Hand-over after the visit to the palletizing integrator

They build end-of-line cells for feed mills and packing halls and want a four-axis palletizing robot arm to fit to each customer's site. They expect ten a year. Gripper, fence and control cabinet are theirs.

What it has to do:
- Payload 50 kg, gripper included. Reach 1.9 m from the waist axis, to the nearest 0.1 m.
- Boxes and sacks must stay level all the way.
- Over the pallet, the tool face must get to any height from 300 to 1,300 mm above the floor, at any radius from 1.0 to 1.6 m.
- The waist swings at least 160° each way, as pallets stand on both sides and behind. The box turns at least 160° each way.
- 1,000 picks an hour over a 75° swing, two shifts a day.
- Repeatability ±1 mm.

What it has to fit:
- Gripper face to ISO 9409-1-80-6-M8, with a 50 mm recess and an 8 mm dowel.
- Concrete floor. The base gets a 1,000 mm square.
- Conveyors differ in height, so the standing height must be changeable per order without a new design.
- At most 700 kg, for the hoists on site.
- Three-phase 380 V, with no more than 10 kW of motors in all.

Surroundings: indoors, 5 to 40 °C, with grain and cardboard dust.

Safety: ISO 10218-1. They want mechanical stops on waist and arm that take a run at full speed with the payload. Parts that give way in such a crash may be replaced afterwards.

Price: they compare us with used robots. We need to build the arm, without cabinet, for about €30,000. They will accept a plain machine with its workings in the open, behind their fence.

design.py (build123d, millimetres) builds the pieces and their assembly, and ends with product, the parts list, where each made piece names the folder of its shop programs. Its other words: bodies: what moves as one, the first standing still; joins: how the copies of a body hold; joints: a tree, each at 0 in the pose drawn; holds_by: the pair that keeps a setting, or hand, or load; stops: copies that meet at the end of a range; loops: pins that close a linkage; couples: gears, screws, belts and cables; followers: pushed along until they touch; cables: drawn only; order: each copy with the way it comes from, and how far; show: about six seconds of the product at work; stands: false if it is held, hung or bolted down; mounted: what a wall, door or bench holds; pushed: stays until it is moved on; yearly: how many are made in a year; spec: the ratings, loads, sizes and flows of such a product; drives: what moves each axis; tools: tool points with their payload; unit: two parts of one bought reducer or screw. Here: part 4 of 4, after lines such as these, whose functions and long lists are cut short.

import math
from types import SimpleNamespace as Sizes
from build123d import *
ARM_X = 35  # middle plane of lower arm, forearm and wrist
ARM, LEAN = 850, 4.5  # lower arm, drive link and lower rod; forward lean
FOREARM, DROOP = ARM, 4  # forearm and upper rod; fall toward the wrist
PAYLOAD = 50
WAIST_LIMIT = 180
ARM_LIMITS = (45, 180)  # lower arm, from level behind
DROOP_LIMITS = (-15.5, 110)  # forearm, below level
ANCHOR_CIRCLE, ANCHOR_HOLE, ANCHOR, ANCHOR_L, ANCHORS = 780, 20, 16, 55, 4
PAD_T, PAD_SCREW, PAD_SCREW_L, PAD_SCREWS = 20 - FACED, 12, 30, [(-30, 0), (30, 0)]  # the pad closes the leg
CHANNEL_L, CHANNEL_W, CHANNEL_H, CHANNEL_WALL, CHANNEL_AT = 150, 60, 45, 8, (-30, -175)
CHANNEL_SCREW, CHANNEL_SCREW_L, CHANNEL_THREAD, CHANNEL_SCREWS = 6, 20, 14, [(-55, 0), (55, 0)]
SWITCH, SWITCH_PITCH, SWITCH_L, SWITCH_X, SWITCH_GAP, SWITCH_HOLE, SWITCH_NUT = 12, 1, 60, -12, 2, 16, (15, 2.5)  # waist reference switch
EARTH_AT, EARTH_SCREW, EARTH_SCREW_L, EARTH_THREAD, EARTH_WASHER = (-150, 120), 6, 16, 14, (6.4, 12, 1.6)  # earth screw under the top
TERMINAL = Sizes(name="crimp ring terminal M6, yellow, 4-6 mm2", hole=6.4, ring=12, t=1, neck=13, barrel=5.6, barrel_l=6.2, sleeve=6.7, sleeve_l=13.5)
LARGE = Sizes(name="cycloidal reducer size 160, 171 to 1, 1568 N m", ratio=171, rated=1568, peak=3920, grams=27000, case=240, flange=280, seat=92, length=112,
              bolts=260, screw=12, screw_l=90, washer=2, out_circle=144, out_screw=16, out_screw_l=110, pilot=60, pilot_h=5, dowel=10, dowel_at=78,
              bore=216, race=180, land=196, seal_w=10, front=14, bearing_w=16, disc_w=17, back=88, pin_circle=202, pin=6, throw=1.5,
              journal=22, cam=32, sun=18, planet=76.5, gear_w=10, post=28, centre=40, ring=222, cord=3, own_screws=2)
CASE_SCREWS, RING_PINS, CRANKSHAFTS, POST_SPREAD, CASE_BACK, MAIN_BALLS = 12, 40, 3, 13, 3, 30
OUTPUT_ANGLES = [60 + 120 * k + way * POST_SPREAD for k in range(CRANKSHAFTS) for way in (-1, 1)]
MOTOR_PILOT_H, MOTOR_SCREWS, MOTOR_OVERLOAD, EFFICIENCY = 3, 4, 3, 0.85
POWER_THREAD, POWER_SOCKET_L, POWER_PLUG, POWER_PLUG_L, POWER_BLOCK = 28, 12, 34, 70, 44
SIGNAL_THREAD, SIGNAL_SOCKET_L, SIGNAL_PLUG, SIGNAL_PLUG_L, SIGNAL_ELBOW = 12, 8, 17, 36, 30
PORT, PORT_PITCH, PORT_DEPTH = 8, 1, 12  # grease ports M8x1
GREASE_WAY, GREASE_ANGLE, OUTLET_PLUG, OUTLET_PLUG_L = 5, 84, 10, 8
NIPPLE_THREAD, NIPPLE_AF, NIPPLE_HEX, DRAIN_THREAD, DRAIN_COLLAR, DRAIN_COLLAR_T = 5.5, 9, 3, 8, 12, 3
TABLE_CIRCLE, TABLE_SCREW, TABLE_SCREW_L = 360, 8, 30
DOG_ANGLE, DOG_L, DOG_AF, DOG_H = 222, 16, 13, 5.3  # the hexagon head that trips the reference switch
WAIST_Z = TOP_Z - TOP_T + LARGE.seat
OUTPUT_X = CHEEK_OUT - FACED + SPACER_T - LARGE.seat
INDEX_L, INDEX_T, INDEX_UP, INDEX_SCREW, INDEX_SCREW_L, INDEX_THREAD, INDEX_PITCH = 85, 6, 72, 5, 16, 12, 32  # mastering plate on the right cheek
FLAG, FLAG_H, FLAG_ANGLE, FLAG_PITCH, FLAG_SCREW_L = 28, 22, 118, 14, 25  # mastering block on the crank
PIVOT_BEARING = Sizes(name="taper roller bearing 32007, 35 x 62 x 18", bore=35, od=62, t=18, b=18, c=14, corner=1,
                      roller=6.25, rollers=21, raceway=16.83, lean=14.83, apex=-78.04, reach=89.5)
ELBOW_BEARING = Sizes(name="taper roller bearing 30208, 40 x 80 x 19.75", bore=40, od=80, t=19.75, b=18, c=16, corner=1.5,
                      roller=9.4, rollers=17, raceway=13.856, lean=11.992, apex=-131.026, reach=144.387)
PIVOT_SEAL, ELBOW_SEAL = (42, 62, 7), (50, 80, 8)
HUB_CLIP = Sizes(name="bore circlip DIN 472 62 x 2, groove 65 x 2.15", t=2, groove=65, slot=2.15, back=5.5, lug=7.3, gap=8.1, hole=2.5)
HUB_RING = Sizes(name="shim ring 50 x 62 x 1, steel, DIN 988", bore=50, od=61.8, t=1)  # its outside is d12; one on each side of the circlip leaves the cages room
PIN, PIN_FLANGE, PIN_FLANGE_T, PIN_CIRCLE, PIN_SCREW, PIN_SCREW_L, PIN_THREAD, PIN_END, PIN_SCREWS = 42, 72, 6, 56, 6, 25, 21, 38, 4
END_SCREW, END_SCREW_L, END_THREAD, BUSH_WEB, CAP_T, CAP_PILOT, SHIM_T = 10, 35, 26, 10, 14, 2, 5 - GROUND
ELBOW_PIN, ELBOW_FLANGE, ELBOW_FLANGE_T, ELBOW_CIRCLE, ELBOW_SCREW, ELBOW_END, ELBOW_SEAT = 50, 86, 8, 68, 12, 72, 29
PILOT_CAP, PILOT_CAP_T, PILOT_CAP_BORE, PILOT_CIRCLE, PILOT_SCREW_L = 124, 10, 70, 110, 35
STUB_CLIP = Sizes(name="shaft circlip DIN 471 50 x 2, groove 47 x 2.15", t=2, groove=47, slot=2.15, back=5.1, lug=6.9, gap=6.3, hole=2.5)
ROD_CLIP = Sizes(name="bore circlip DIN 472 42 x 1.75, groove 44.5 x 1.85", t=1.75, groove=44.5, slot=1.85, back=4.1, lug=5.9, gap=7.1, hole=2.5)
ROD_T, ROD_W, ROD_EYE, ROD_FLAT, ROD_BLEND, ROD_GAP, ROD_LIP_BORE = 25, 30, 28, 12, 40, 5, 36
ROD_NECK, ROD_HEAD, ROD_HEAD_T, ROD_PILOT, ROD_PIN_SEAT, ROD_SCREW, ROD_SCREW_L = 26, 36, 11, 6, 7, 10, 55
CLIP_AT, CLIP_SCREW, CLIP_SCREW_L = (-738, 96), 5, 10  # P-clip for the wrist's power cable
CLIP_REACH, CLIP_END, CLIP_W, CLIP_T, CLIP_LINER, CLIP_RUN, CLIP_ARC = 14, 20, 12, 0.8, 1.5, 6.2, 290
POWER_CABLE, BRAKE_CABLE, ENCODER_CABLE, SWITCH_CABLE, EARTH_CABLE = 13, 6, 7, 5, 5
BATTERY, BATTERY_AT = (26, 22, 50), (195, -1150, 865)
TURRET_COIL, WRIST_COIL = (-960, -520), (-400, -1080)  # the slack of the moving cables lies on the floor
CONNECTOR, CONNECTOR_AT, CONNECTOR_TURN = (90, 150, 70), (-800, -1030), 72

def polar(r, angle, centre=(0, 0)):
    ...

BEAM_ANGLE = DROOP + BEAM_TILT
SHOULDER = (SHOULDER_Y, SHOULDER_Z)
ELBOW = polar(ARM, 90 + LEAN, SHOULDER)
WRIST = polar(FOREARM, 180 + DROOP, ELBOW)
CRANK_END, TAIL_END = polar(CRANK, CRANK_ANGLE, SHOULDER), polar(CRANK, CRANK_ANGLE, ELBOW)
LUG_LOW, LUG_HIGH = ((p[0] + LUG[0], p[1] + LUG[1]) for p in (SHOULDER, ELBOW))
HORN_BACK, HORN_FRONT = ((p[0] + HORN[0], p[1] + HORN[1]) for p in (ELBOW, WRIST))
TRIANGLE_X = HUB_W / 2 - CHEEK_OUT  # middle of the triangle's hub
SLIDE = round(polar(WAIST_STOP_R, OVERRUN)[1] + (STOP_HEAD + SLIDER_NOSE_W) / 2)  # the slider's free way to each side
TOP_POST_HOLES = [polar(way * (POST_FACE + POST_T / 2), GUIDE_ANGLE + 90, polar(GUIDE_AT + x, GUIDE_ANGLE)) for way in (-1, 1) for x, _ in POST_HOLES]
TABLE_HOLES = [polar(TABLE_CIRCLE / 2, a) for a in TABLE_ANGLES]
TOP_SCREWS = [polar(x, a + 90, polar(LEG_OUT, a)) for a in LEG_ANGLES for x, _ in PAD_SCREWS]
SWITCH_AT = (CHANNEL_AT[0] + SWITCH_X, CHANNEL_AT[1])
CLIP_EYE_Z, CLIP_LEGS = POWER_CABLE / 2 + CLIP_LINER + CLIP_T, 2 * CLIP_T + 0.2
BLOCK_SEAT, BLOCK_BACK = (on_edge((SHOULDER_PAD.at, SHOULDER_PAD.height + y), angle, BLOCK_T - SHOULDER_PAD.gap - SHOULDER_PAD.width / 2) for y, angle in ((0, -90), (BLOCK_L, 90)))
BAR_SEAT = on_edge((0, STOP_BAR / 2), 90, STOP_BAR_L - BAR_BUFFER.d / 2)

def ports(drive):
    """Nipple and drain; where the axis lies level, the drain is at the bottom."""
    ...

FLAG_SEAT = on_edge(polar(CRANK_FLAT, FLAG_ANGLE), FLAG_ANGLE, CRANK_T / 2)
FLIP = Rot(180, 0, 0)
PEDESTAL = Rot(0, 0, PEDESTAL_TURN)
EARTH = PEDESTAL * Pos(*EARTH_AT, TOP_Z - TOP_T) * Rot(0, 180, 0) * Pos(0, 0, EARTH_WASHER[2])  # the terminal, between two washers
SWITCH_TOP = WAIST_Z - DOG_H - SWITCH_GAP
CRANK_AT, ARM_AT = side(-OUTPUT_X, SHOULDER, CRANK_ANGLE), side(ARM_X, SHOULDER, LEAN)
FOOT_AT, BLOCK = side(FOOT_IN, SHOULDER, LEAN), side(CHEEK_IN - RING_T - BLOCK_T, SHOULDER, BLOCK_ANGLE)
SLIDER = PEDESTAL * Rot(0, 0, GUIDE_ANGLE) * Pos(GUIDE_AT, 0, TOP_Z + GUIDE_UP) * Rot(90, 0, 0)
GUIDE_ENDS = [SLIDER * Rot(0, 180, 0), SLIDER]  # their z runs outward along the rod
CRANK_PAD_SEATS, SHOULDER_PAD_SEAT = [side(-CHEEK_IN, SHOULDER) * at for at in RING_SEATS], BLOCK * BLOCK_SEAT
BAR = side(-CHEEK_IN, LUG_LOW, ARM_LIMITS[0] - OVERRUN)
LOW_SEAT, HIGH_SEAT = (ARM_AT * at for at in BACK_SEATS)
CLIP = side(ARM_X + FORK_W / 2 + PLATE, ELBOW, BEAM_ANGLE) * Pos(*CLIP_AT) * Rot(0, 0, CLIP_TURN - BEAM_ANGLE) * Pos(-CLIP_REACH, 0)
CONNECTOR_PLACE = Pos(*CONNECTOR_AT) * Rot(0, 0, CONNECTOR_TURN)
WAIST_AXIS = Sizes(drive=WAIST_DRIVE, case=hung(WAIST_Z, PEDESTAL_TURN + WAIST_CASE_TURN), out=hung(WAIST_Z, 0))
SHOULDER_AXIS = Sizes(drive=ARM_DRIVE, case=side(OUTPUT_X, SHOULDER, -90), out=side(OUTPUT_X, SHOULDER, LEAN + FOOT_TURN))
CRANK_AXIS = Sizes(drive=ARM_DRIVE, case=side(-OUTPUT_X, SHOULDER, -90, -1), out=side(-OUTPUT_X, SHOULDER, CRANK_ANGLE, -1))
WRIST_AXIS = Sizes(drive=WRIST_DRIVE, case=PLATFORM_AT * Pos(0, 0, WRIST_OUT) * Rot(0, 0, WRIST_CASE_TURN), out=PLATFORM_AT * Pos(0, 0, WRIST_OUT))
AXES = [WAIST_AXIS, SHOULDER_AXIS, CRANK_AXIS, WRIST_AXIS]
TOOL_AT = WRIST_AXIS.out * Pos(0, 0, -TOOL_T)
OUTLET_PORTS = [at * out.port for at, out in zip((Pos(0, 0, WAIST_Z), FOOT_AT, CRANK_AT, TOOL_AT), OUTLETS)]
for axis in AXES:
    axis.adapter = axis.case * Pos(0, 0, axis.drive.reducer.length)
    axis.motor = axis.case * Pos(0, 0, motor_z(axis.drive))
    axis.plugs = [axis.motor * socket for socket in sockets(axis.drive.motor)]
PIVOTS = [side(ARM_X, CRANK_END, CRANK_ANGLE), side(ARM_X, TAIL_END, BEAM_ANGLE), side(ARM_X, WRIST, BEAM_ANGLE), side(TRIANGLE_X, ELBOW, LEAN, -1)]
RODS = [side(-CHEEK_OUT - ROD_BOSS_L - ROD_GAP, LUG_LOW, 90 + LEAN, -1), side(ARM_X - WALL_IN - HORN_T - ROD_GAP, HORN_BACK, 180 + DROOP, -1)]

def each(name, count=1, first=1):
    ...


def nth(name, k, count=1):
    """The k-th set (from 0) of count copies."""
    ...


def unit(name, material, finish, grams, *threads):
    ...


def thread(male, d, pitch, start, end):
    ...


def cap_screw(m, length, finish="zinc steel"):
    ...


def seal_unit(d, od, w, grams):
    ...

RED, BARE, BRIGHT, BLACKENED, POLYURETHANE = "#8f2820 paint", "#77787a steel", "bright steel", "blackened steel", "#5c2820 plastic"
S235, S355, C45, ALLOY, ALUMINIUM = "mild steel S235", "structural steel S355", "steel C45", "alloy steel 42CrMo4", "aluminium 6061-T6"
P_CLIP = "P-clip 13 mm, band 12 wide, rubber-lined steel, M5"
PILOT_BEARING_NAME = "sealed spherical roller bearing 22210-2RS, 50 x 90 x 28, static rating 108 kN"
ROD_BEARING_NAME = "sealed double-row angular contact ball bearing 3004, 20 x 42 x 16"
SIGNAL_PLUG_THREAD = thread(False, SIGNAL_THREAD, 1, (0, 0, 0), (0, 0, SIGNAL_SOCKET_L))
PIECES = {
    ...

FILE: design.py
    "Pedestal screw": cap_screw(PAD_SCREW, PAD_SCREW_L), "Channel screw": cap_screw(CHANNEL_SCREW, CHANNEL_SCREW_L), "Switch dog": {"bought": f"ISO4017 M{TABLE_SCREW}x{DOG_L}"},
    "Turntable screw": cap_screw(TABLE_SCREW, TABLE_SCREW_L), "Index screw": {"bought": f"ISO10642 M{INDEX_SCREW}x{INDEX_SCREW_L}", "finish": BLACKENED},
    "Index block screw": cap_screw(INDEX_SCREW, FLAG_SCREW_L),
    "Fork bush screw": cap_screw(END_SCREW, END_SCREW_L), "Elbow bush screw": cap_screw(ELBOW_SCREW, END_SCREW_L), "Cable clip screw": cap_screw(CLIP_SCREW, CLIP_SCREW_L),
    "Rod screw": cap_screw(ROD_SCREW, ROD_SCREW_L), "Pilot cap screw": {"bought": f"ISO10642 M{PIN_SCREW}x{PILOT_SCREW_L}"},
    "Pin screw": {"bought": f"ISO10642 M{PIN_SCREW}x{PIN_SCREW_L}"}, "End cap screw": {"bought": f"ISO10642 M{END_SCREW}x{END_SCREW_L}"},
    "Reference switch": unit("inductive proximity switch M12x1, 24 V, 4 mm range", "brass", "nickel", 30, thread(True, SWITCH, SWITCH_PITCH, (0, 0, -SWITCH_L), (0, 0, 0))),
    "Switch nut": unit("hex lock nut M12x1, 15 across flats, 2.5 high", "brass", "nickel", 1.9, thread(False, SWITCH, SWITCH_PITCH, (0, 0, 0), (0, 0, SWITCH_NUT[1]))),
    "Harness connector": unit("heavy-duty modular connector plug, 500 V 35 A, to the control cabinet", "aluminium A380", "grey paint", 900),
    "Encoder battery": unit("in-line encoder battery box 3.6 V, with blocking diode and fuse", "ABS", "#d9d6c8 plastic", 45),
    "Power plug": unit("circular power plug, keyed, 6 pins, 500 V 35 A", "aluminium A380", "#27352c paint", 110, thread(False, POWER_THREAD, 1, (0, 0, 0), (0, 0, POWER_SOCKET_L))),
    "Brake plug": unit("circular plug M12, keyed, 3 pins, 60 V 4 A", "brass", "nickel", 30, SIGNAL_PLUG_THREAD),
    "Encoder plug": unit("circular plug M12, keyed, 8 pins, shielded", "brass", "nickel", 30, SIGNAL_PLUG_THREAD),
    "Angled encoder plug": unit("circular plug M12, keyed, 8 pins, shielded, angled", "brass", "nickel", 40, SIGNAL_PLUG_THREAD),
    "Socket cap": unit("screw cap for an M12 socket", "PA6", "black plastic", 1.2, SIGNAL_PLUG_THREAD),
    "Earth screw": cap_screw(EARTH_SCREW, EARTH_SCREW_L), "Earth washer": {"bought": f"ISO7089 M{EARTH_SCREW}"},
    "Earth terminal": unit(TERMINAL.name, "copper, tinned", "tin", 1.9), "Earth terminal sleeve": unit(TERMINAL.name, "pvc", "yellow plastic", 0.2),
    "Cable clip": unit(P_CLIP, "zinc steel", "zinc steel", 6.1), "Cable clip liner": {**unit(P_CLIP, "rubber", "black rubber", 1.4), "flexible": True},
    "Grease nipple": unit("grease nipple M8x1, DIN 71412 A, straight", "zinc steel", "zinc steel", 4.4, thread(True, PORT, PORT_PITCH, (0, 0, -NIPPLE_THREAD), (0, 0, 0))),
    "Case washer": unit("plain washer ISO 7092 M12, 13 x 20 x 2, 300 HV", "steel", "zinc steel", 2.8),
    "Drain ring": unit("flat sealing ring DIN 7603 8 x 11.5 x 1, copper, for M8", "copper", "copper", 0.45),
    "Drain plug": unit("screw plug DIN908 M8x1, steel, hexagon socket 4", S235, "zinc steel", 5.1, thread(True, PORT, PORT_PITCH, (0, 0, 0), (0, 0, -DRAIN_THREAD))),
    "Outlet plug": unit("taper screw plug DIN906 M10x1, steel, hexagon socket 5", S235, BLACKENED, 4.2, thread(True, OUTLET_PLUG, PORT_PITCH, (0, 0, 0), (0, 0, -OUTLET_PLUG_L))),
    "Pivot bearing outer ring": unit(PIVOT_BEARING.name, "bearing steel 100Cr6", "ground steel", 98),
    "Pivot bearing inner ring": unit(PIVOT_BEARING.name, "bearing steel 100Cr6", "ground steel", 126),
    "Elbow bearing outer ring": unit(ELBOW_BEARING.name, "bearing steel 100Cr6", "ground steel", 139),
    "Elbow bearing inner ring": unit(ELBOW_BEARING.name, "bearing steel 100Cr6", "ground steel", 281),
    "Pilot bearing outer ring": unit(PILOT_BEARING_NAME, "bearing steel 100Cr6", "ground steel", 490),
    "Pilot bearing inner ring": unit(PILOT_BEARING_NAME, "bearing steel 100Cr6", "ground steel", 210),
    "Rod bearing outer ring": unit(ROD_BEARING_NAME, "bearing steel 100Cr6", "ground steel", 62),
    "Rod bearing inner ring": unit(ROD_BEARING_NAME, "bearing steel 100Cr6", "ground steel", 28),
    "Pivot seal": seal_unit(*PIVOT_SEAL, 27), "Elbow seal": seal_unit(*ELBOW_SEAL, 48),
    "Stub circlip": {**unit(STUB_CLIP.name, "spring steel", "blackened spring steel", 9.8), "flexible": True},
    "Hub circlip": {**unit(HUB_CLIP.name, "spring steel", "blackened spring steel", 12), "flexible": True},
    "Hub shim ring": unit(HUB_RING.name, "steel strip, cold rolled", BRIGHT, 8.2),
    "Rod circlip": {**unit(ROD_CLIP.name, "spring steel", "blackened spring steel", 5.4), "flexible": True},
}
PIECES["Switch channel"]["threads"] = [thread(False, SWITCH, SWITCH_PITCH, (SWITCH_X, 0, 0), (SWITCH_X, 0, CHANNEL_WALL))]

# The copies of each drive: which reducer and motor they are, and their numbers among these
for number, (axis, size, k, name, j) in enumerate(zip(AXES, ("Large", "Large", "Large", "Small"), (0, 1, 2, 0), ("Waist", "Arm", "Arm", "Wrist"), (0, 0, 1, 0))):
    axis.shell = nth(f"{size} reducer case", k) + nth(f"{size} reducer bearing", k, 2) + nth(f"{size} reducer seal", k)
    axis.carrier = [c for part in ("carrier", "front disc", "rear disc") for c in nth(f"{size} reducer {part}", k)] + nth(f"{size} reducer crankshaft", k, CRANKSHAFTS)
    axis.dowel, axis.out_screws, axis.o_ring = nth(f"{size} dowel", k), nth(f"{size} output screw", k, len(OUTPUT_ANGLES)), nth(f"{size} O-ring", k)
    axis.housing = [c for part, n in (("housing", 1), ("stator", 1), ("bearing", 2), ("brake", 1), ("encoder", 1), ("tie", 4)) for c in nth(f"{name} motor {part}", j, n)]
    axis.rotor, axis.key, axis.gear, axis.gear_screw, axis.flange, axis.seal = (nth(f"{name} {part}", j) for part in ("motor rotor", "key", "input gear", "gear screw", "adapter", "input seal"))
    axis.case_screws, axis.motor_screws = nth(f"{name} case screw", j, CASE_SCREWS), nth(f"{name} flange screw", j, MOTOR_SCREWS)
    axis.gear_ring, axis.washers = nth(f"{name} gear ring", j), nth("Case washer", k, CASE_SCREWS) if axis.drive.reducer.washer else []
    axis.ports = [c for part in ("Grease nipple", "Drain ring", "Drain plug") for c in nth(part, number)]
    axis.plug_copies = nth("Power plug", number) + (each("Socket cap") + each("Angled encoder plug") if axis is WRIST_AXIS else nth("Brake plug", number) + nth("Encoder plug", number))
    axis.own_screws, axis.outlet = nth(f"{name} seat screw", j, axis.drive.reducer.own_screws), nth("Outlet plug", number)
    axis.fixed = axis.shell + axis.own_screws + axis.o_ring + axis.flange + axis.seal + axis.washers + axis.case_screws + axis.housing + axis.motor_screws + axis.ports + axis.plug_copies
    axis.output = axis.carrier + axis.dowel + axis.out_screws + axis.outlet
    axis.spinning = axis.rotor + axis.key + axis.gear + axis.gear_ring + axis.gear_screw
    axis.way = list(Plane(axis.case).z_dir)
DRIVEN = dict(zip(("waist", "shoulder", "crank", "wrist"), AXES))


HUBS = ["Pivot hub-1", "Pivot hub-2", "Wrist hub-1", "Pivot hub-3"]
ROD_COPIES = ["Lower levelling rod-1", "Levelling rod-1"]


def pressed_in_hub(k):
    return nth("Pivot bearing outer ring", k, 2) + nth("Pivot seal", k, 2)


def hub_set(k):
    return [HUBS[k]] + pressed_in_hub(k) + nth("Hub circlip", k) + nth("Hub shim ring", k, 2)


def cone_set(k):
    return nth("Pivot bearing inner ring", k, 2)


def cap_set(k):
    return nth("Pivot spacer", k) + nth("End cap", k) + nth("End cap screw", k)


def fork_set(k):
    return nth("Fork pin", k) + nth("Fork bush", k) + nth("Fork shim", k) + nth("Fork bush screw", k) + nth("Pin screw", k + 1, PIN_SCREWS) + cone_set(k + 1)


def rod_pin_set(k):
    return [c for name in ("Rod pin", "Rod spacer", "Rod screw", "Rod bearing inner ring") for c in nth(name, k)]


def rod_set(k):
    return [ROD_COPIES[k]] + nth("Rod bearing outer ring", k, 2) + nth("Rod circlip", k, 2)


def buffer_set(name):
    return [f"{name} stud-1", f"{name}-1"]


def crank_pad_set(k):
    return [c for name in ("Crank pad base", "Crank pad", "Crank pad face") for c in nth(name, k)]


def one(*names):
    return [f"{name}-1" for name in names]


BODIES = {
    "base": one("Floor plate", "Pedestal top"),
    "slider": one("Stop slider") + each("Slider bush", 2),
    "turret": one("Turntable", "Waist flange", "Switch dog", "Right cheek", "Left cheek", "Right cheek ring", "Left cheek ring", "Rod boss", "Index plate", "Encoder battery") + each("Index screw", 2)
    + one("Stop pin", "Stop block", "Shoulder pad base", "Shoulder pad", "Stop bar") + each("Shoulder pad screw", 2) + buffer_set("Bar buffer")
    + crank_pad_set(0) + crank_pad_set(1) + each("Crank pad screw", 4)
    + each("Turntable screw", len(TABLE_HOLES)) + each("Large dowel", 2, 4) + each("Spacer ring", 2) + WAIST_AXIS.output + SHOULDER_AXIS.fixed + CRANK_AXIS.fixed + rod_pin_set(0),
    "lower arm": one("Arm front", "Arm back", "Pilot foot", "Drive foot", "Left ear", "Right ear", "Pilot bearing outer ring", "Pilot cap", "Elbow shaft", "Elbow spacer", "Elbow bush", "Elbow bush screw")
    + each("Arm side", 2) + each("Arm diaphragm", 2) + each("Pilot cap screw", PIN_SCREWS) + each("Elbow bearing inner ring", 2) + nth("Pin screw", 3, PIN_SCREWS)
    + cone_set(3) + cap_set(1) + buffer_set("Buffer") + buffer_set("Tall buffer") + SHOULDER_AXIS.output,
    "crank": one("Crank", "Crank boss", "Crank stub", "Stub circlip", "Pilot bearing inner ring", "Index block", "Crank pin") + cap_set(0) + each("Index block screw", 2)
    + nth("Pin screw", 0, PIN_SCREWS) + cone_set(0) + ["Stop pin-2"] + CRANK_AXIS.output,
    "drive link": one("Drive link") + hub_set(0) + hub_set(1),
    "forearm": one("Forearm bottom", "Forearm top", "Left lug", "Right lug", "Elbow tube", "Cable clip", "Cable clip liner", "Cable clip screw", "Wrist cover") + each("Forearm side", 2) + each("Forearm prong", 2)
    + each("Elbow bearing outer ring", 2) + each("Elbow seal", 2) + fork_set(0) + fork_set(1) + nth("Pin screw", 4, PIN_SCREWS),
    "triangle": ["Triangle-1", "Rod boss-2"] + hub_set(3) + rod_pin_set(1) + rod_pin_set(2),
    "lower rod": rod_set(0),
    "upper rod": rod_set(1),
    "wrist body": one("Wrist platform", "Wrist horn", "Horn rib", "Wrist wall", "Wrist rim", "Wrist back", "Wrist web") + hub_set(2) + rod_pin_set(3) + WRIST_AXIS.fixed,
    "tool": one("Tool flange") + WRIST_AXIS.output,
    **{f"{name} rotor": axis.spinning for name, axis in DRIVEN.items()},
}

# Fillet welds, MAG on steel and MIG on aluminium. Steel weldments are stress-relieved at 580 C; the faces that carry a reducer or bear on
# another weldment are then milled, and all seats cut, from outside. The routes leave the furnace out and hold one plate at a time
WELDS = [*[(leg, other) for leg, pad in zip(each("Leg", 4), each("Leg pad", 4)) for other in ("Floor plate-1", pad)],
         *[pair for hand in ("Left", "Right") for pair in (one(f"{hand} cheek", "Turntable"), one(f"{hand} cheek ring", f"{hand} cheek"))],
         one("Stop block", "Right cheek ring"), one("Stop bar", "Left cheek"),
         *[(plate, other) for plate in each("Arm side", 2) for other in one("Arm front", "Arm back")],
         *[(diaphragm, other) for diaphragm in each("Arm diaphragm", 2) for other in ["Arm front-1"] + each("Arm side", 2)],
         *[(foot, other) for foot in one("Pilot foot", "Drive foot") for other in one("Arm front", "Arm back")],
         one("Drive foot", "Arm diaphragm"), one("Pilot foot", "Arm side"), one("Arm back", "Arm diaphragm"), one("Arm back", "Arm front"),
         one("Left ear", "Arm side"), ("Right ear-1", "Arm side-2"), one("Left ear", "Arm front"), one("Right ear", "Arm front"),
         *[("Drive link-1", hub) for hub in each("Pivot hub", 2)],
         *[(plate, other) for plate in each("Forearm side", 2) for other in one("Forearm bottom", "Forearm top")], one("Forearm top", "Forearm bottom"),
         *zip(each("Forearm prong", 2), each("Forearm side", 2)),
         *[(lug, other) for lug in one("Left lug", "Right lug") for other in one("Forearm bottom", "Elbow tube")],
         ("Triangle-1", HUBS[3]), ("Triangle-1", "Rod boss-2"), one("Left cheek", "Rod boss"), one("Crank", "Crank boss"),
         *[("Wrist platform-1", other) for other in one("Wrist horn", "Wrist wall", "Wrist rim", "Wrist back")],
         *[("Wrist back-1", other) for other in one("Wrist horn", "Wrist wall", "Wrist web")], one("Horn rib", "Wrist horn"), one("Wrist web", "Wrist hub")]
# Seals and m6 dowels are drawn at their nominal sizes
PRESSED = [one("Crank stub", "Crank"), one("Pilot bearing outer ring", "Pilot foot"), *zip(each("Stop pin", 2), one("Waist flange", "Crank")),
           *[(bush, "Stop slider-1") for bush in each("Slider bush", 2)], *[(buffer, "Stop rod-1") for buffer in each("Waist buffer", 2)],
           *[(part, HUBS[k]) for k in range(len(PIVOTS)) for part in pressed_in_hub(k)],
           *[pair for name in ("Elbow bearing outer ring", "Elbow seal") for pair in zip(each(name, 2), one("Left lug", "Right lug"))],
           *[(ring, rod_set(k)[0]) for k in range(len(RODS)) for ring in nth("Rod bearing outer ring", k, 2)],
           *[pair for a in AXES for pair in (a.seal + a.flange, a.dowel + a.carrier[:1])], *[(dowel, "Waist flange-1") for dowel in each("Large dowel", 2, 4)]]
# The pads are bought with their polyurethane bonded to its plates
BONDED = [one("Shoulder pad", "Shoulder pad base"), *[pair for plate in ("Crank pad base", "Crank pad face") for pair in zip(each("Crank pad", 2), each(plate, 2))]]

# ---------------------------------------------------------------- order of assembly
RIGHT, LEFT, ABOVE, BELOW, BEHIND, AHEAD = [1, 0, 0], [-1, 0, 0], [0, 0, 1], [0, 0, -1], [0, 1, 0], [0, -1, 0]
ARM_UP, ARM_REAR, ARM_DOWN = ([0, *polar(1, LEAN + a)] for a in (90, 0, -90))
BEAM_UP, BEAM_DOWN = ([0, *polar(1, BEAM_ANGLE + a)] for a in (90, -90))


def put(copies, way=None, travel=100):
    return {"put": [copies] if isinstance(copies, str) else copies, **({"from": way, "travel": travel} if way else {})}


def group(name, *steps):
    return {"group": name, "steps": list(steps)}


def against(way):
    return [-v for v in way]


def facing(place):
    return list(Plane(place).z_dir)


def outlet_step(name):
    return put(DRIVEN[name].outlet, facing(OUTLET_PORTS[AXES.index(DRIVEN[name])]), 20)


def guide_end_steps(*names):
    return [put(nth(name, k), facing(end), travel) for name, travel in names for k, end in enumerate(GUIDE_ENDS)]


def crank_pad_steps(k):
    way = facing(CRANK_PAD_SEATS[k])
    return [put(crank_pad_set(k), way, 30), put(nth("Crank pad screw", k, 2), way, 80)]


def shimmed(bush, shim):
    """A bush goes on with its shim inside."""
    return [group(f"{bush} with shim", put(bush), put(shim, LEFT, 50)), put(f"@{bush} with shim", RIGHT, 70)]


def reducer_steps(name, *rings, travel=150):
    """The reducer takes its dowel and its spacer ring on the bench; in its seat, its own screws hold it."""
    a = DRIVEN[name]
    return [group(f"{name} reducer", put(a.shell + a.carrier), put(a.dowel, against(a.way), 30), *[put(ring, against(a.way), 120) for ring in rings]),
            put(f"@{name} reducer", a.way, travel), *[put(screw, a.way, 70) for screw in a.own_screws]]


def motor_steps(name):
    a = DRIVEN[name]
    across, back = list(Plane(a.case).x_dir), against(a.way)
    return [put(a.out_screws, a.way, 150), put(a.o_ring, a.way, 30),
            group(f"{name} adapter", put(a.flange), put(a.seal, a.way, 40), *[put(c, a.way, 30) for c in a.ports]), put(f"@{name} adapter", a.way, 150),
            *[put(copies, a.way, 150) for copies in (a.washers, a.case_screws) if copies],
            group(f"{name} motor", put(a.housing + a.rotor), put(a.key, across, 30), put(a.gear, back, 80), put(a.gear_ring, back, 20), put(a.gear_screw, back, 80)),
            put(f"@{name} motor", a.way, 150), put(a.motor_screws, a.way, 250), put(a.plug_copies, across, 40)]


def hub_steps(k, near=LEFT):
    """Up to the far outer ring."""
    cups, rings = nth("Pivot bearing outer ring", k, 2), nth("Hub shim ring", k, 2)
    return [put(nth("Hub circlip", k), near, 40), put(rings[0], near, 40), put([cups[0], cone_set(k)[0]], near, 60), put(nth("Pivot seal", k, 2)[0], near, 30),
            put(rings[1], against(near), 40), put(cups[1], against(near), 60)]


def closing_steps(k, far=RIGHT):
    return [put(cone_set(k)[1], far, 30), put(nth("Pivot seal", k, 2)[1], far, 15)]


def cap_steps(k, pivot, far):
    """As on a wheel's stub axle: spacer and far inner ring go on when the hub is on its pin. The cap comes in from behind."""
    spacer, cap, screw = cap_set(k)
    return [put(spacer, far, 35), *closing_steps(pivot, far), {"put": [cap], "path": [[20 * far[0], 0, 0], [0, 70, 0]]}, put(screw, far)]


def fork_steps(k):
    return [put(nth("Fork pin", k), LEFT, 130), put(nth("Pin screw", k + 1, PIN_SCREWS), LEFT, 40),
            *shimmed(f"Fork bush-{k + 1}", f"Fork shim-{k + 1}"), put(nth("Fork bush screw", k), RIGHT, 70)]


def rod_group(k, name, ways):
    bearings = [put([f"Rod bearing {ring} ring-{2 * k + j}" for ring in ("outer", "inner")], LEFT, 40) for j in (1, 2)]
    return group(name, put(ROD_COPIES[k]), *bearings, put(nth("Rod circlip", k, 2), LEFT, 20),
                 *[put(spacer, against(way), 20) for spacer, way in zip(nth("Rod spacer", k, 2), ways)])


def rod_pin_steps(k, way):
    return [put(nth("Rod pin", k), way, 60), put(nth("Rod screw", k), way, 70)]


ORDER = [
    put("Floor plate-1"), put(each("Leg", 4), ABOVE), put(each("Leg pad", 4), ABOVE),
    put(each("Anchor", ANCHORS), ABOVE), put(each("Anchor washer", ANCHORS), ABOVE), put(each("Anchor nut", ANCHORS), ABOVE),

    group("waist", put("Pedestal top-1"), put("Switch channel-1", ABOVE), put(each("Channel screw", 2), ABOVE), put("Reference switch-1", ABOVE), put("Switch nut-1", ABOVE),
          put("Earth washer-1", BELOW), put(one("Earth terminal", "Earth terminal sleeve"), BELOW), put("Earth washer-2", BELOW), put("Earth screw-1", BELOW),
          group("waist stop", put("Stop slider-1"), *guide_end_steps(("Slider bush", 40)), put("Stop rod-1", facing(SLIDER), 200),
                *guide_end_steps(("Waist buffer", 110), ("Stop post", 30), ("Stop rod screw", 50))),
          put("@waist stop", ABOVE), put(each("Post screw", len(TOP_POST_HOLES)), BELOW),
          *reducer_steps("waist"),
          group("waist flange", put("Waist flange-1"), put("Switch dog-1", BELOW, 30), put("Stop pin-1", BELOW, 40), outlet_step("waist"), put(each("Large dowel", 2, 4), ABOVE, 30)),
          put("@waist flange", ABOVE), *motor_steps("waist")),
    put("@waist", ABOVE, 400), put(each("Pedestal screw", len(TOP_SCREWS)), ABOVE),
    group("turret", put("Turntable-1"),
          group("left cheek", put("Left cheek-1"), put("Left cheek ring-1", RIGHT), put("Stop bar-1", RIGHT), put("Rod boss-1", LEFT)), put("@left cheek", ABOVE),
          group("right cheek", put("Right cheek-1"), put("Right cheek ring-1", LEFT), put("Stop block-1", LEFT)), put("@right cheek", ABOVE)),
    put("@turret", ABOVE), put(each("Turntable screw", len(TABLE_HOLES)), ABOVE, 400), put("Index plate-1", AHEAD), put(each("Index screw", 2), AHEAD),
    put(one("Shoulder pad base", "Shoulder pad"), facing(SHOULDER_PAD_SEAT), 30), put(each("Shoulder pad screw", 2), facing(BLOCK * BLOCK_BACK), 60),
    *crank_pad_steps(0), *reducer_steps("shoulder", "Spacer ring-1"),
    group("lower arm", put("Arm front-1"), put(each("Arm side", 2), ARM_REAR), put(each("Arm diaphragm", 2), ARM_REAR, 150), put("Pilot foot-1", ARM_DOWN), put("Drive foot-1", ARM_DOWN),
          put(one("Left ear", "Right ear"), ARM_UP), put("Arm back-1", ARM_REAR),
          put(buffer_set("Buffer"), facing(HIGH_SEAT), 20), put(buffer_set("Tall buffer"), facing(LOW_SEAT), 20), outlet_step("shoulder"),
          put(one("Pilot bearing outer ring", "Pilot bearing inner ring"), LEFT, 40),
          {"put": one("Pilot cap"), "path": [[20, 0, 0], [0, 0, -200]]}, put(each("Pilot cap screw", PIN_SCREWS), LEFT, 50),
          group("crank", put("Crank-1"), put("Crank boss-1", RIGHT), put("Crank stub-1", RIGHT), put("Stop pin-2", LEFT, 40), outlet_step("crank"),
                put("Index block-1", facing(CRANK_AT * FLAG_SEAT)), put(each("Index block screw", 2), facing(CRANK_AT * FLAG_SEAT))),
          put("@crank", LEFT), {"put": one("Stub circlip"), "path": [[35, 0, 0], [0, 0, -200]]}),
    # The arm comes down beside the fixed right reducer, is pushed onto its pilot and screwed fast; the left reducer then finds the crank
    {"put": ["@lower arm"], "path": [[-LARGE.pilot_h - 1, 0, 0], [0, 0, 400]]}, *motor_steps("shoulder"),
    *reducer_steps("crank", "Spacer ring-2"), *motor_steps("crank"), *crank_pad_steps(1), put(buffer_set("Bar buffer"), facing(BAR * BAR_SEAT), 30),
    group("forearm", put("Forearm bottom-1"), group("lugs", put("Elbow tube-1"), put("Left lug-1", LEFT), put("Right lug-1", RIGHT)), put("@lugs", BEAM_DOWN),
          put("Forearm side-1", LEFT), put("Forearm side-2", RIGHT), put(each("Forearm prong", 2), BEAM_UP), put("Forearm top-1", BEAM_UP),
          put(one("Elbow bearing outer ring", "Elbow bearing inner ring"), LEFT, 60),
          put(["Elbow bearing outer ring-2", "Elbow bearing inner ring-2"], RIGHT, 60), put("Elbow seal-1", LEFT, 30), put("Elbow seal-2", RIGHT, 30),
          put(one("Cable clip", "Cable clip liner"), RIGHT), put("Cable clip screw-1", RIGHT)),
    put("@forearm", ABOVE, 200), put("Elbow shaft-1", LEFT, 250), put(nth("Pin screw", 3, PIN_SCREWS), LEFT),
    *shimmed("Elbow bush-1", "Elbow spacer-1"), put("Elbow bush screw-1", RIGHT),
    group("drive link", put("Drive link-1"), put("Pivot hub-1", ARM_DOWN), put("Pivot hub-2", ARM_UP), *hub_steps(0), *hub_steps(1), *closing_steps(1)),
    put("@drive link", ARM_REAR, 200), *fork_steps(0),
    put("Crank pin-1", LEFT, 170), put(nth("Pin screw", 0, PIN_SCREWS), LEFT, 40), *cap_steps(0, 0, RIGHT),
    group("triangle", put("Triangle-1"), put(HUBS[3], RIGHT), put("Rod boss-2", LEFT), *hub_steps(3, RIGHT)), put("@triangle", LEFT), *cap_steps(1, 3, LEFT),
    rod_group(0, "lower rod", (LEFT, LEFT)), put("@lower rod", ARM_REAR), *rod_pin_steps(0, LEFT), *rod_pin_steps(1, LEFT),
    group("wrist", put("Wrist platform-1"), put("Wrist back-1", ABOVE), put("Wrist web-1", BEHIND), put("Wrist horn-1", LEFT), put("Horn rib-1", LEFT), put("Wrist wall-1", RIGHT), put("Wrist rim-1", ABOVE),
          put(HUBS[2], RIGHT), *hub_steps(2), *closing_steps(2),
          *reducer_steps("wrist", travel=350), put("Tool flange-1", BELOW), outlet_step("wrist"), *motor_steps("wrist")),
    put("@wrist", AHEAD, 200), *fork_steps(1), put("Wrist cover-1", RIGHT), put(nth("Pin screw", 4, PIN_SCREWS), RIGHT),
    rod_group(1, "upper rod", (RIGHT, LEFT)), put("@upper rod", ABOVE), *rod_pin_steps(2, RIGHT), *rod_pin_steps(3, LEFT),
    put("Encoder battery-1", AHEAD), put("Harness connector-1", ABOVE),
]


# ---------------------------------------------------------------- cables
def from_plug(body, place, length):
    return [body, list((place * Pos(0, 0, length)).position), list(Plane(place).z_dir)]


def run(start, end, *points):
    """A cable from start to end through points (x, y, z), which lie on the base unless a body is named first."""
    stops = [start, *[[p[0], list(p[1:])] if isinstance(p[0], str) else ["base", list(p)] for p in points], end]
    for before, stop, after in zip(stops, stops[1:-1], stops[2:]):
        if len(stop) < 3:
            stop.append(list(((Vector(stop[1]) - Vector(before[1])).normalized() + (Vector(after[1]) - Vector(stop[1])).normalized()).normalized()))
    return stops


def harness(d, start, entry, *points, finish="black rubber"):
    """Ends on the floor in the harness connector, at its entry (across, up)."""
    inward = against(Plane(CONNECTOR_PLACE).x_dir)
    lead_up, end = ((CONNECTOR_PLACE * Pos(CONNECTOR[0] / 2 + out, *entry)).position for out in (120, 0))
    return {"d": d, "finish": finish, "through": run(start, ["base", list(end), inward], *points, tuple(lead_up))}


def motor_cables(starts, across, power, brake, encoder, finish="black rubber"):
    return [harness(POWER_CABLE, starts[0], (across, 16), *power, finish=finish), harness(BRAKE_CABLE, starts[1], (across - 7, 36), *brake),
            harness(ENCODER_CABLE, starts[2], (across + 7, 36), *encoder)]


def coil(centre, r, d, start, turns):
    """Loose turns on the floor, one upon the other; negative turns run clockwise."""
    return [(*polar(r, start + math.copysign(60, turns) * k, centre), d / 2 + d * k / 6) for k in range(6 * abs(turns) + 1)]


def turret_slack(r, d):
    return coil(TURRET_COIL, r, d, 0, -1)


def plug_ends(body, axis):
    return [from_plug(body, place, length) for place, length in zip(axis.plugs, (POWER_PLUG_L, SIGNAL_PLUG_L, SIGNAL_PLUG_L))]


THROUGH_CLIP = [("forearm", *(CLIP * Pos(0, along, CLIP_EYE_Z)).position) for along in (CLIP_W, 0, -CLIP_W)]
WRIST_ENCODER_END = from_plug("wrist body", WRIST_AXIS.plugs[2] * Pos(0, 0, SIGNAL_PLUG_L - SIGNAL_PLUG / 2) * Rot(0, -90, 0), SIGNAL_ELBOW)
CABLES = [
    *motor_cables(plug_ends("base", WAIST_AXIS), 45,
                  [(-130, 200, 170), (-260, 170, 50), (-440, 60, 30), (-560, -150, 30), (-610, -330, 24), (-650, -620, 8)],
                  [(-110, 170, 130), (-250, 130, 36), (-430, 30, 26), (-545, -165, 27), (-595, -340, 24), (-635, -620, 4)],
                  [(-90, 130, 90), (-240, 100, 30), (-420, 0, 26), (-530, -180, 27), (-580, -350, 24), (-622, -620, 4)]),
    *motor_cables(plug_ends("turret", CRANK_AXIS), 15,
                  [("turret", -378, 0, 520), (-470, -70, 330), (-510, -120, 130), (-660, -320, 30), *turret_slack(215, POWER_CABLE)],
                  [("turret", -415, 5, 560), (-505, -80, 392), (-500, -150, 170), (-645, -335, 30), *turret_slack(228, BRAKE_CABLE)],
                  [("turret", -455, 5, 600), (-530, -40, 350), (-570, -120, 120), (-680, -320, 24), *turret_slack(237, ENCODER_CABLE)]),
    *motor_cables(plug_ends("turret", SHOULDER_AXIS), -15,
                  [("turret", 376, 0, 515), (345, -150, 385), (290, -300, 285), (200, -430, 235), (0, -520, 170), (-330, -470, 40), (-610, -400, 40), *turret_slack(250, POWER_CABLE)],
                  [("turret", 405, 0, 545), (365, -130, 390), (300, -290, 255), (220, -410, 170), (50, -400, 65), (-200, -420, 30), (-600, -415, 34), *turret_slack(263, BRAKE_CABLE)],
                  [("turret", 440, 0, 610), (385, -110, 410), (315, -270, 245), (235, -400, 145), (60, -420, 50), (-200, -445, 28), (-595, -430, 34), *turret_slack(272, ENCODER_CABLE)],
                  "dark grey rubber"),
    # The wrist's brake is fed through its power cable, and its own socket is capped
    harness(POWER_CABLE, plug_ends("wrist body", WRIST_AXIS)[0], (-45, 16),
            ("wrist body", 208, -1023, 1595), ("wrist body", 218, -985, 1598), ("wrist body", 203, -932, 1601), ("forearm", 168, -888, 1594), ("forearm", 134, -848, 1575),
            *THROUGH_CLIP, ("forearm", 121, -780, 1490), ("forearm", 125, -795, 1380),
            ("turret", 90, -870, 869), ("turret", 0, -880, 619), (-50, -900, 190), (-220, -850, 45), *coil(WRIST_COIL, 240, POWER_CABLE, 90, 2), (-640, -790, 8)),
    harness(ENCODER_CABLE, WRIST_ENCODER_END, (-45, 36),
            ("wrist body", 126, -1046, 1733), ("wrist body", 148, -1034, 1600), ("wrist body", 165, -1040, 1510), ("wrist body", 180, -1045, 1400),
            ("turret", 197, -1075, 1150), *[("turret", *BATTERY_AT[:2], BATTERY_AT[2] + up) for up in (75, 40, 0, -35)],
            ("turret", 124, -1110, 610), (-50, -990, 250), (-230, -850, 60), *coil(WRIST_COIL, 255, ENCODER_CABLE, 90, 2), (-640, -772, 5)),
    harness(SWITCH_CABLE, from_plug("base", PEDESTAL * Pos(*SWITCH_AT, SWITCH_TOP) * FLIP, SWITCH_L), (0, 54),
            tuple((PEDESTAL * Pos(*SWITCH_AT, 420)).position), (-50, -170, 395), (55, -190, 350), (60, -195, 120),
            (35, -225, 50), (-30, -255, 30), (-120, -285, 28), (-300, -330, 28), (-560, -560, 5)),
    harness(EARTH_CABLE, from_plug("base", EARTH * Pos(0, 0, TERMINAL.barrel / 2) * Rot(0, 90, 0), TERMINAL.neck + TERMINAL.sleeve_l), (30, 54),
            (-142, 198, 405), (-85, 215, 340), (-80, 215, 90), (-260, 205, 26), (-390, 185, 26), (-470, 70, 26), (-578, -140, 26), (-626, -325, 22), (-666, -620, 4)),
]


def hinge(name, on, moves, at, axis=RIGHT, **more):
    return {"name": name, "type": "hinge", "on": on, "moves": moves, "at": list(at), "axis": axis, **more}


def drive(joint):
    """Gives what the motor gives through its reducer, or what the reducer bears, whichever is less."""
    a = DRIVEN[joint]
    r = a.drive.reducer
    geared = round(a.drive.motor.torque * r.ratio * EFFICIENCY)
    return {"joint": joint, "by": a.housing[1:2] + a.rotor, "rated": min(geared, r.rated), "peak": min(MOTOR_OVERLOAD * geared, r.peak),
            "speed": round(6 * a.drive.motor.top_rpm / r.ratio), "brake": True}


ROD_X = [(rod * Pos(0, 0, ROD_T / 2)).position.X for rod in RODS]

product = {
    "name": "Four-axis palletizing robot",
    "yearly": 10,
    "pieces": PIECES,
    "bodies": BODIES,
    # Every screw is set with threadlocker, and sealant closes the reducers' output faces and screws; neither stands among the joins
    "joins": [[*pair, "weld"] for pair in WELDS] + [[*pair, "press"] for pair in PRESSED] + [[*pair, "glue"] for pair in BONDED],
    # From upright the lower arm goes 45 back and 90 forward. The forearm goes from 15.5 above level to 110 below, where it nears the wrist's encoder plug.
    # The controller also keeps the tool off the floor, and crank and lower arm between 30 and 165 degrees apart, so that the drive loop never folds through;
    # the two ranges stand here without those ties, simplified. Buffers meet within about a degree past each of these angles, and past the waist's
    "joints": [
        hinge("waist", "base", "turret", (0, 0, WAIST_Z), ABOVE, range=[-WAIST_LIMIT, WAIST_LIMIT]),
        {"name": "slider", "type": "slide", "on": "base", "moves": "slider", "at": list(SLIDER.position), "axis": facing(SLIDER), "range": [-SLIDE, SLIDE], "holds_by": "load"},
        hinge("shoulder", "turret", "lower arm", (OUTPUT_X, *SHOULDER), range=[limit - 90 - LEAN for limit in ARM_LIMITS]),
        hinge("crank", "turret", "crank", (-OUTPUT_X, *SHOULDER), range=[limit - DROOP for limit in DROOP_LIMITS], after={"shoulder": 62}),
        hinge("elbow", "lower arm", "forearm", (ARM_X, *ELBOW)),
        hinge("link foot", "crank", "drive link", (ARM_X, *CRANK_END)),
        hinge("triangle", "lower arm", "triangle", (TRIANGLE_X, *ELBOW)),
        hinge("lower rod foot", "turret", "lower rod", (ROD_X[0], *LUG_LOW)),
        hinge("wrist pivot", "forearm", "wrist body", (ARM_X, *WRIST)),
        hinge("upper rod foot", "triangle", "upper rod", (ROD_X[1], *HORN_BACK)),
        hinge("wrist", "wrist body", "tool", WRIST_AXIS.out.position, ABOVE, range=[-180, 180]),
        *[hinge(f"{name} rotor", on, f"{name} rotor", a.motor.position, way) for (name, a), on, way in zip(DRIVEN.items(), ("base", "turret", "turret", "wrist body"), (ABOVE, RIGHT, RIGHT, ABOVE))],
    ],
    # The slider stays where it was left: in the last 12 degrees each way the pin pushes it to that side, 30.5 of its 33 mm
    "followers": [{"joint": "slider", "between": one("Stop slider", "Stop pin"), "pushed": True}],
    "stops": [{"joint": "slider", "at": way * SLIDE, "between": ["Stop slider-1", buffer]} for way, buffer in zip((-1, 1), each("Waist buffer", 2))],
    "loops": [{"between": ["drive link", "forearm"], "at": [ARM_X, *TAIL_END], "axis": RIGHT},
              {"between": ["lower rod", "triangle"], "at": [ROD_X[0], *LUG_HIGH], "axis": RIGHT},
              {"between": ["upper rod", "wrist body"], "at": [ROD_X[1], *HORN_FRONT], "axis": RIGHT}],
    "couples": [{"follows": f"{name} rotor", "drive": name, "ratio": a.drive.reducer.ratio, "between": a.gear + a.carrier[-1:], "unit": True} for name, a in DRIVEN.items()],
    "drives": [drive(joint) for joint in DRIVEN],
    "tools": [{"on": "Tool flange-1", "at": list(TOOL_AT.position), "payload_kg": PAYLOAD}],
    # The control cabinet, on three-phase 380 V, is left out; every cable ends in the harness connector on the floor.
    # Power, 380 V from one servo drive each, 13 mm shielded 4 x 2.5: waist 5 A (15 peak), shoulder and crank 8 A (24 peak), wrist 3 A (8 peak) on 4 x 1.5 + 2 x 0.75.
    # Each drive has its own breaker in the cabinet. The fourth core earths each motor; the frame has its own earth screw and a sleeved 6 mm2 lead.
    # Brakes, 24 V 1 A each from the drives' brake outputs, 6 mm 2 x 0.75. Encoders, 5 V 0.2 A each from the drives' feedback ports, 7 mm shielded pairs, with 3.6 V backup
    # from the cabinet, or for the wrist from the box in its lead.
    # Each motor's thermal protector reports to its drive on a spare pair of the encoder cable.
    # Waist reference switch, 24 V 0.1 A to a controller input, 5 mm. The stop buttons on cabinet and pendant cut the drives' torque and the brakes' 24 V in two channels,
    # as does the gate switch of the fence that guards the open linkage.
    "cables": CABLES,
    "order": ORDER,
    "show": [{"move": {"shoulder": 30, "crank": 40}, "seconds": 1}, {"move": {"shoulder": 0, "crank": 5}, "seconds": 0.9},
             {"move": {"waist": 75, "wrist": -180}, "seconds": 1.3}, {"move": {"shoulder": 62, "crank": 45}, "seconds": 1.1},
             {"move": {"shoulder": 5, "crank": 0}, "seconds": 1}, {"move": {"waist": 0, "wrist": 0, "shoulder": 0}, "seconds": 1.3}],
    "stands": False,
    "mounted": ["Floor plate-1", *each("Anchor", ANCHORS)],
    "spec": {"grams": 570000,
             "volts": 380, "watts": 9000,
             "flows": [{"of": "grease", "bar": 0.3, "bore": GREASE_WAY, "in": list((a.motor * Pos(*ports(a.drive)[0], -PORT_DEPTH)).position),
                        "out": list((port * Pos(0, 0, -PORT_DEPTH)).position)} for a, port in zip(AXES, OUTLET_PORTS)],
             "loads": [{"on": "Tool flange-1", "newtons": PAYLOAD * 9.81, "way": BELOW, "at": list(TOOL_AT.position)}]},
}
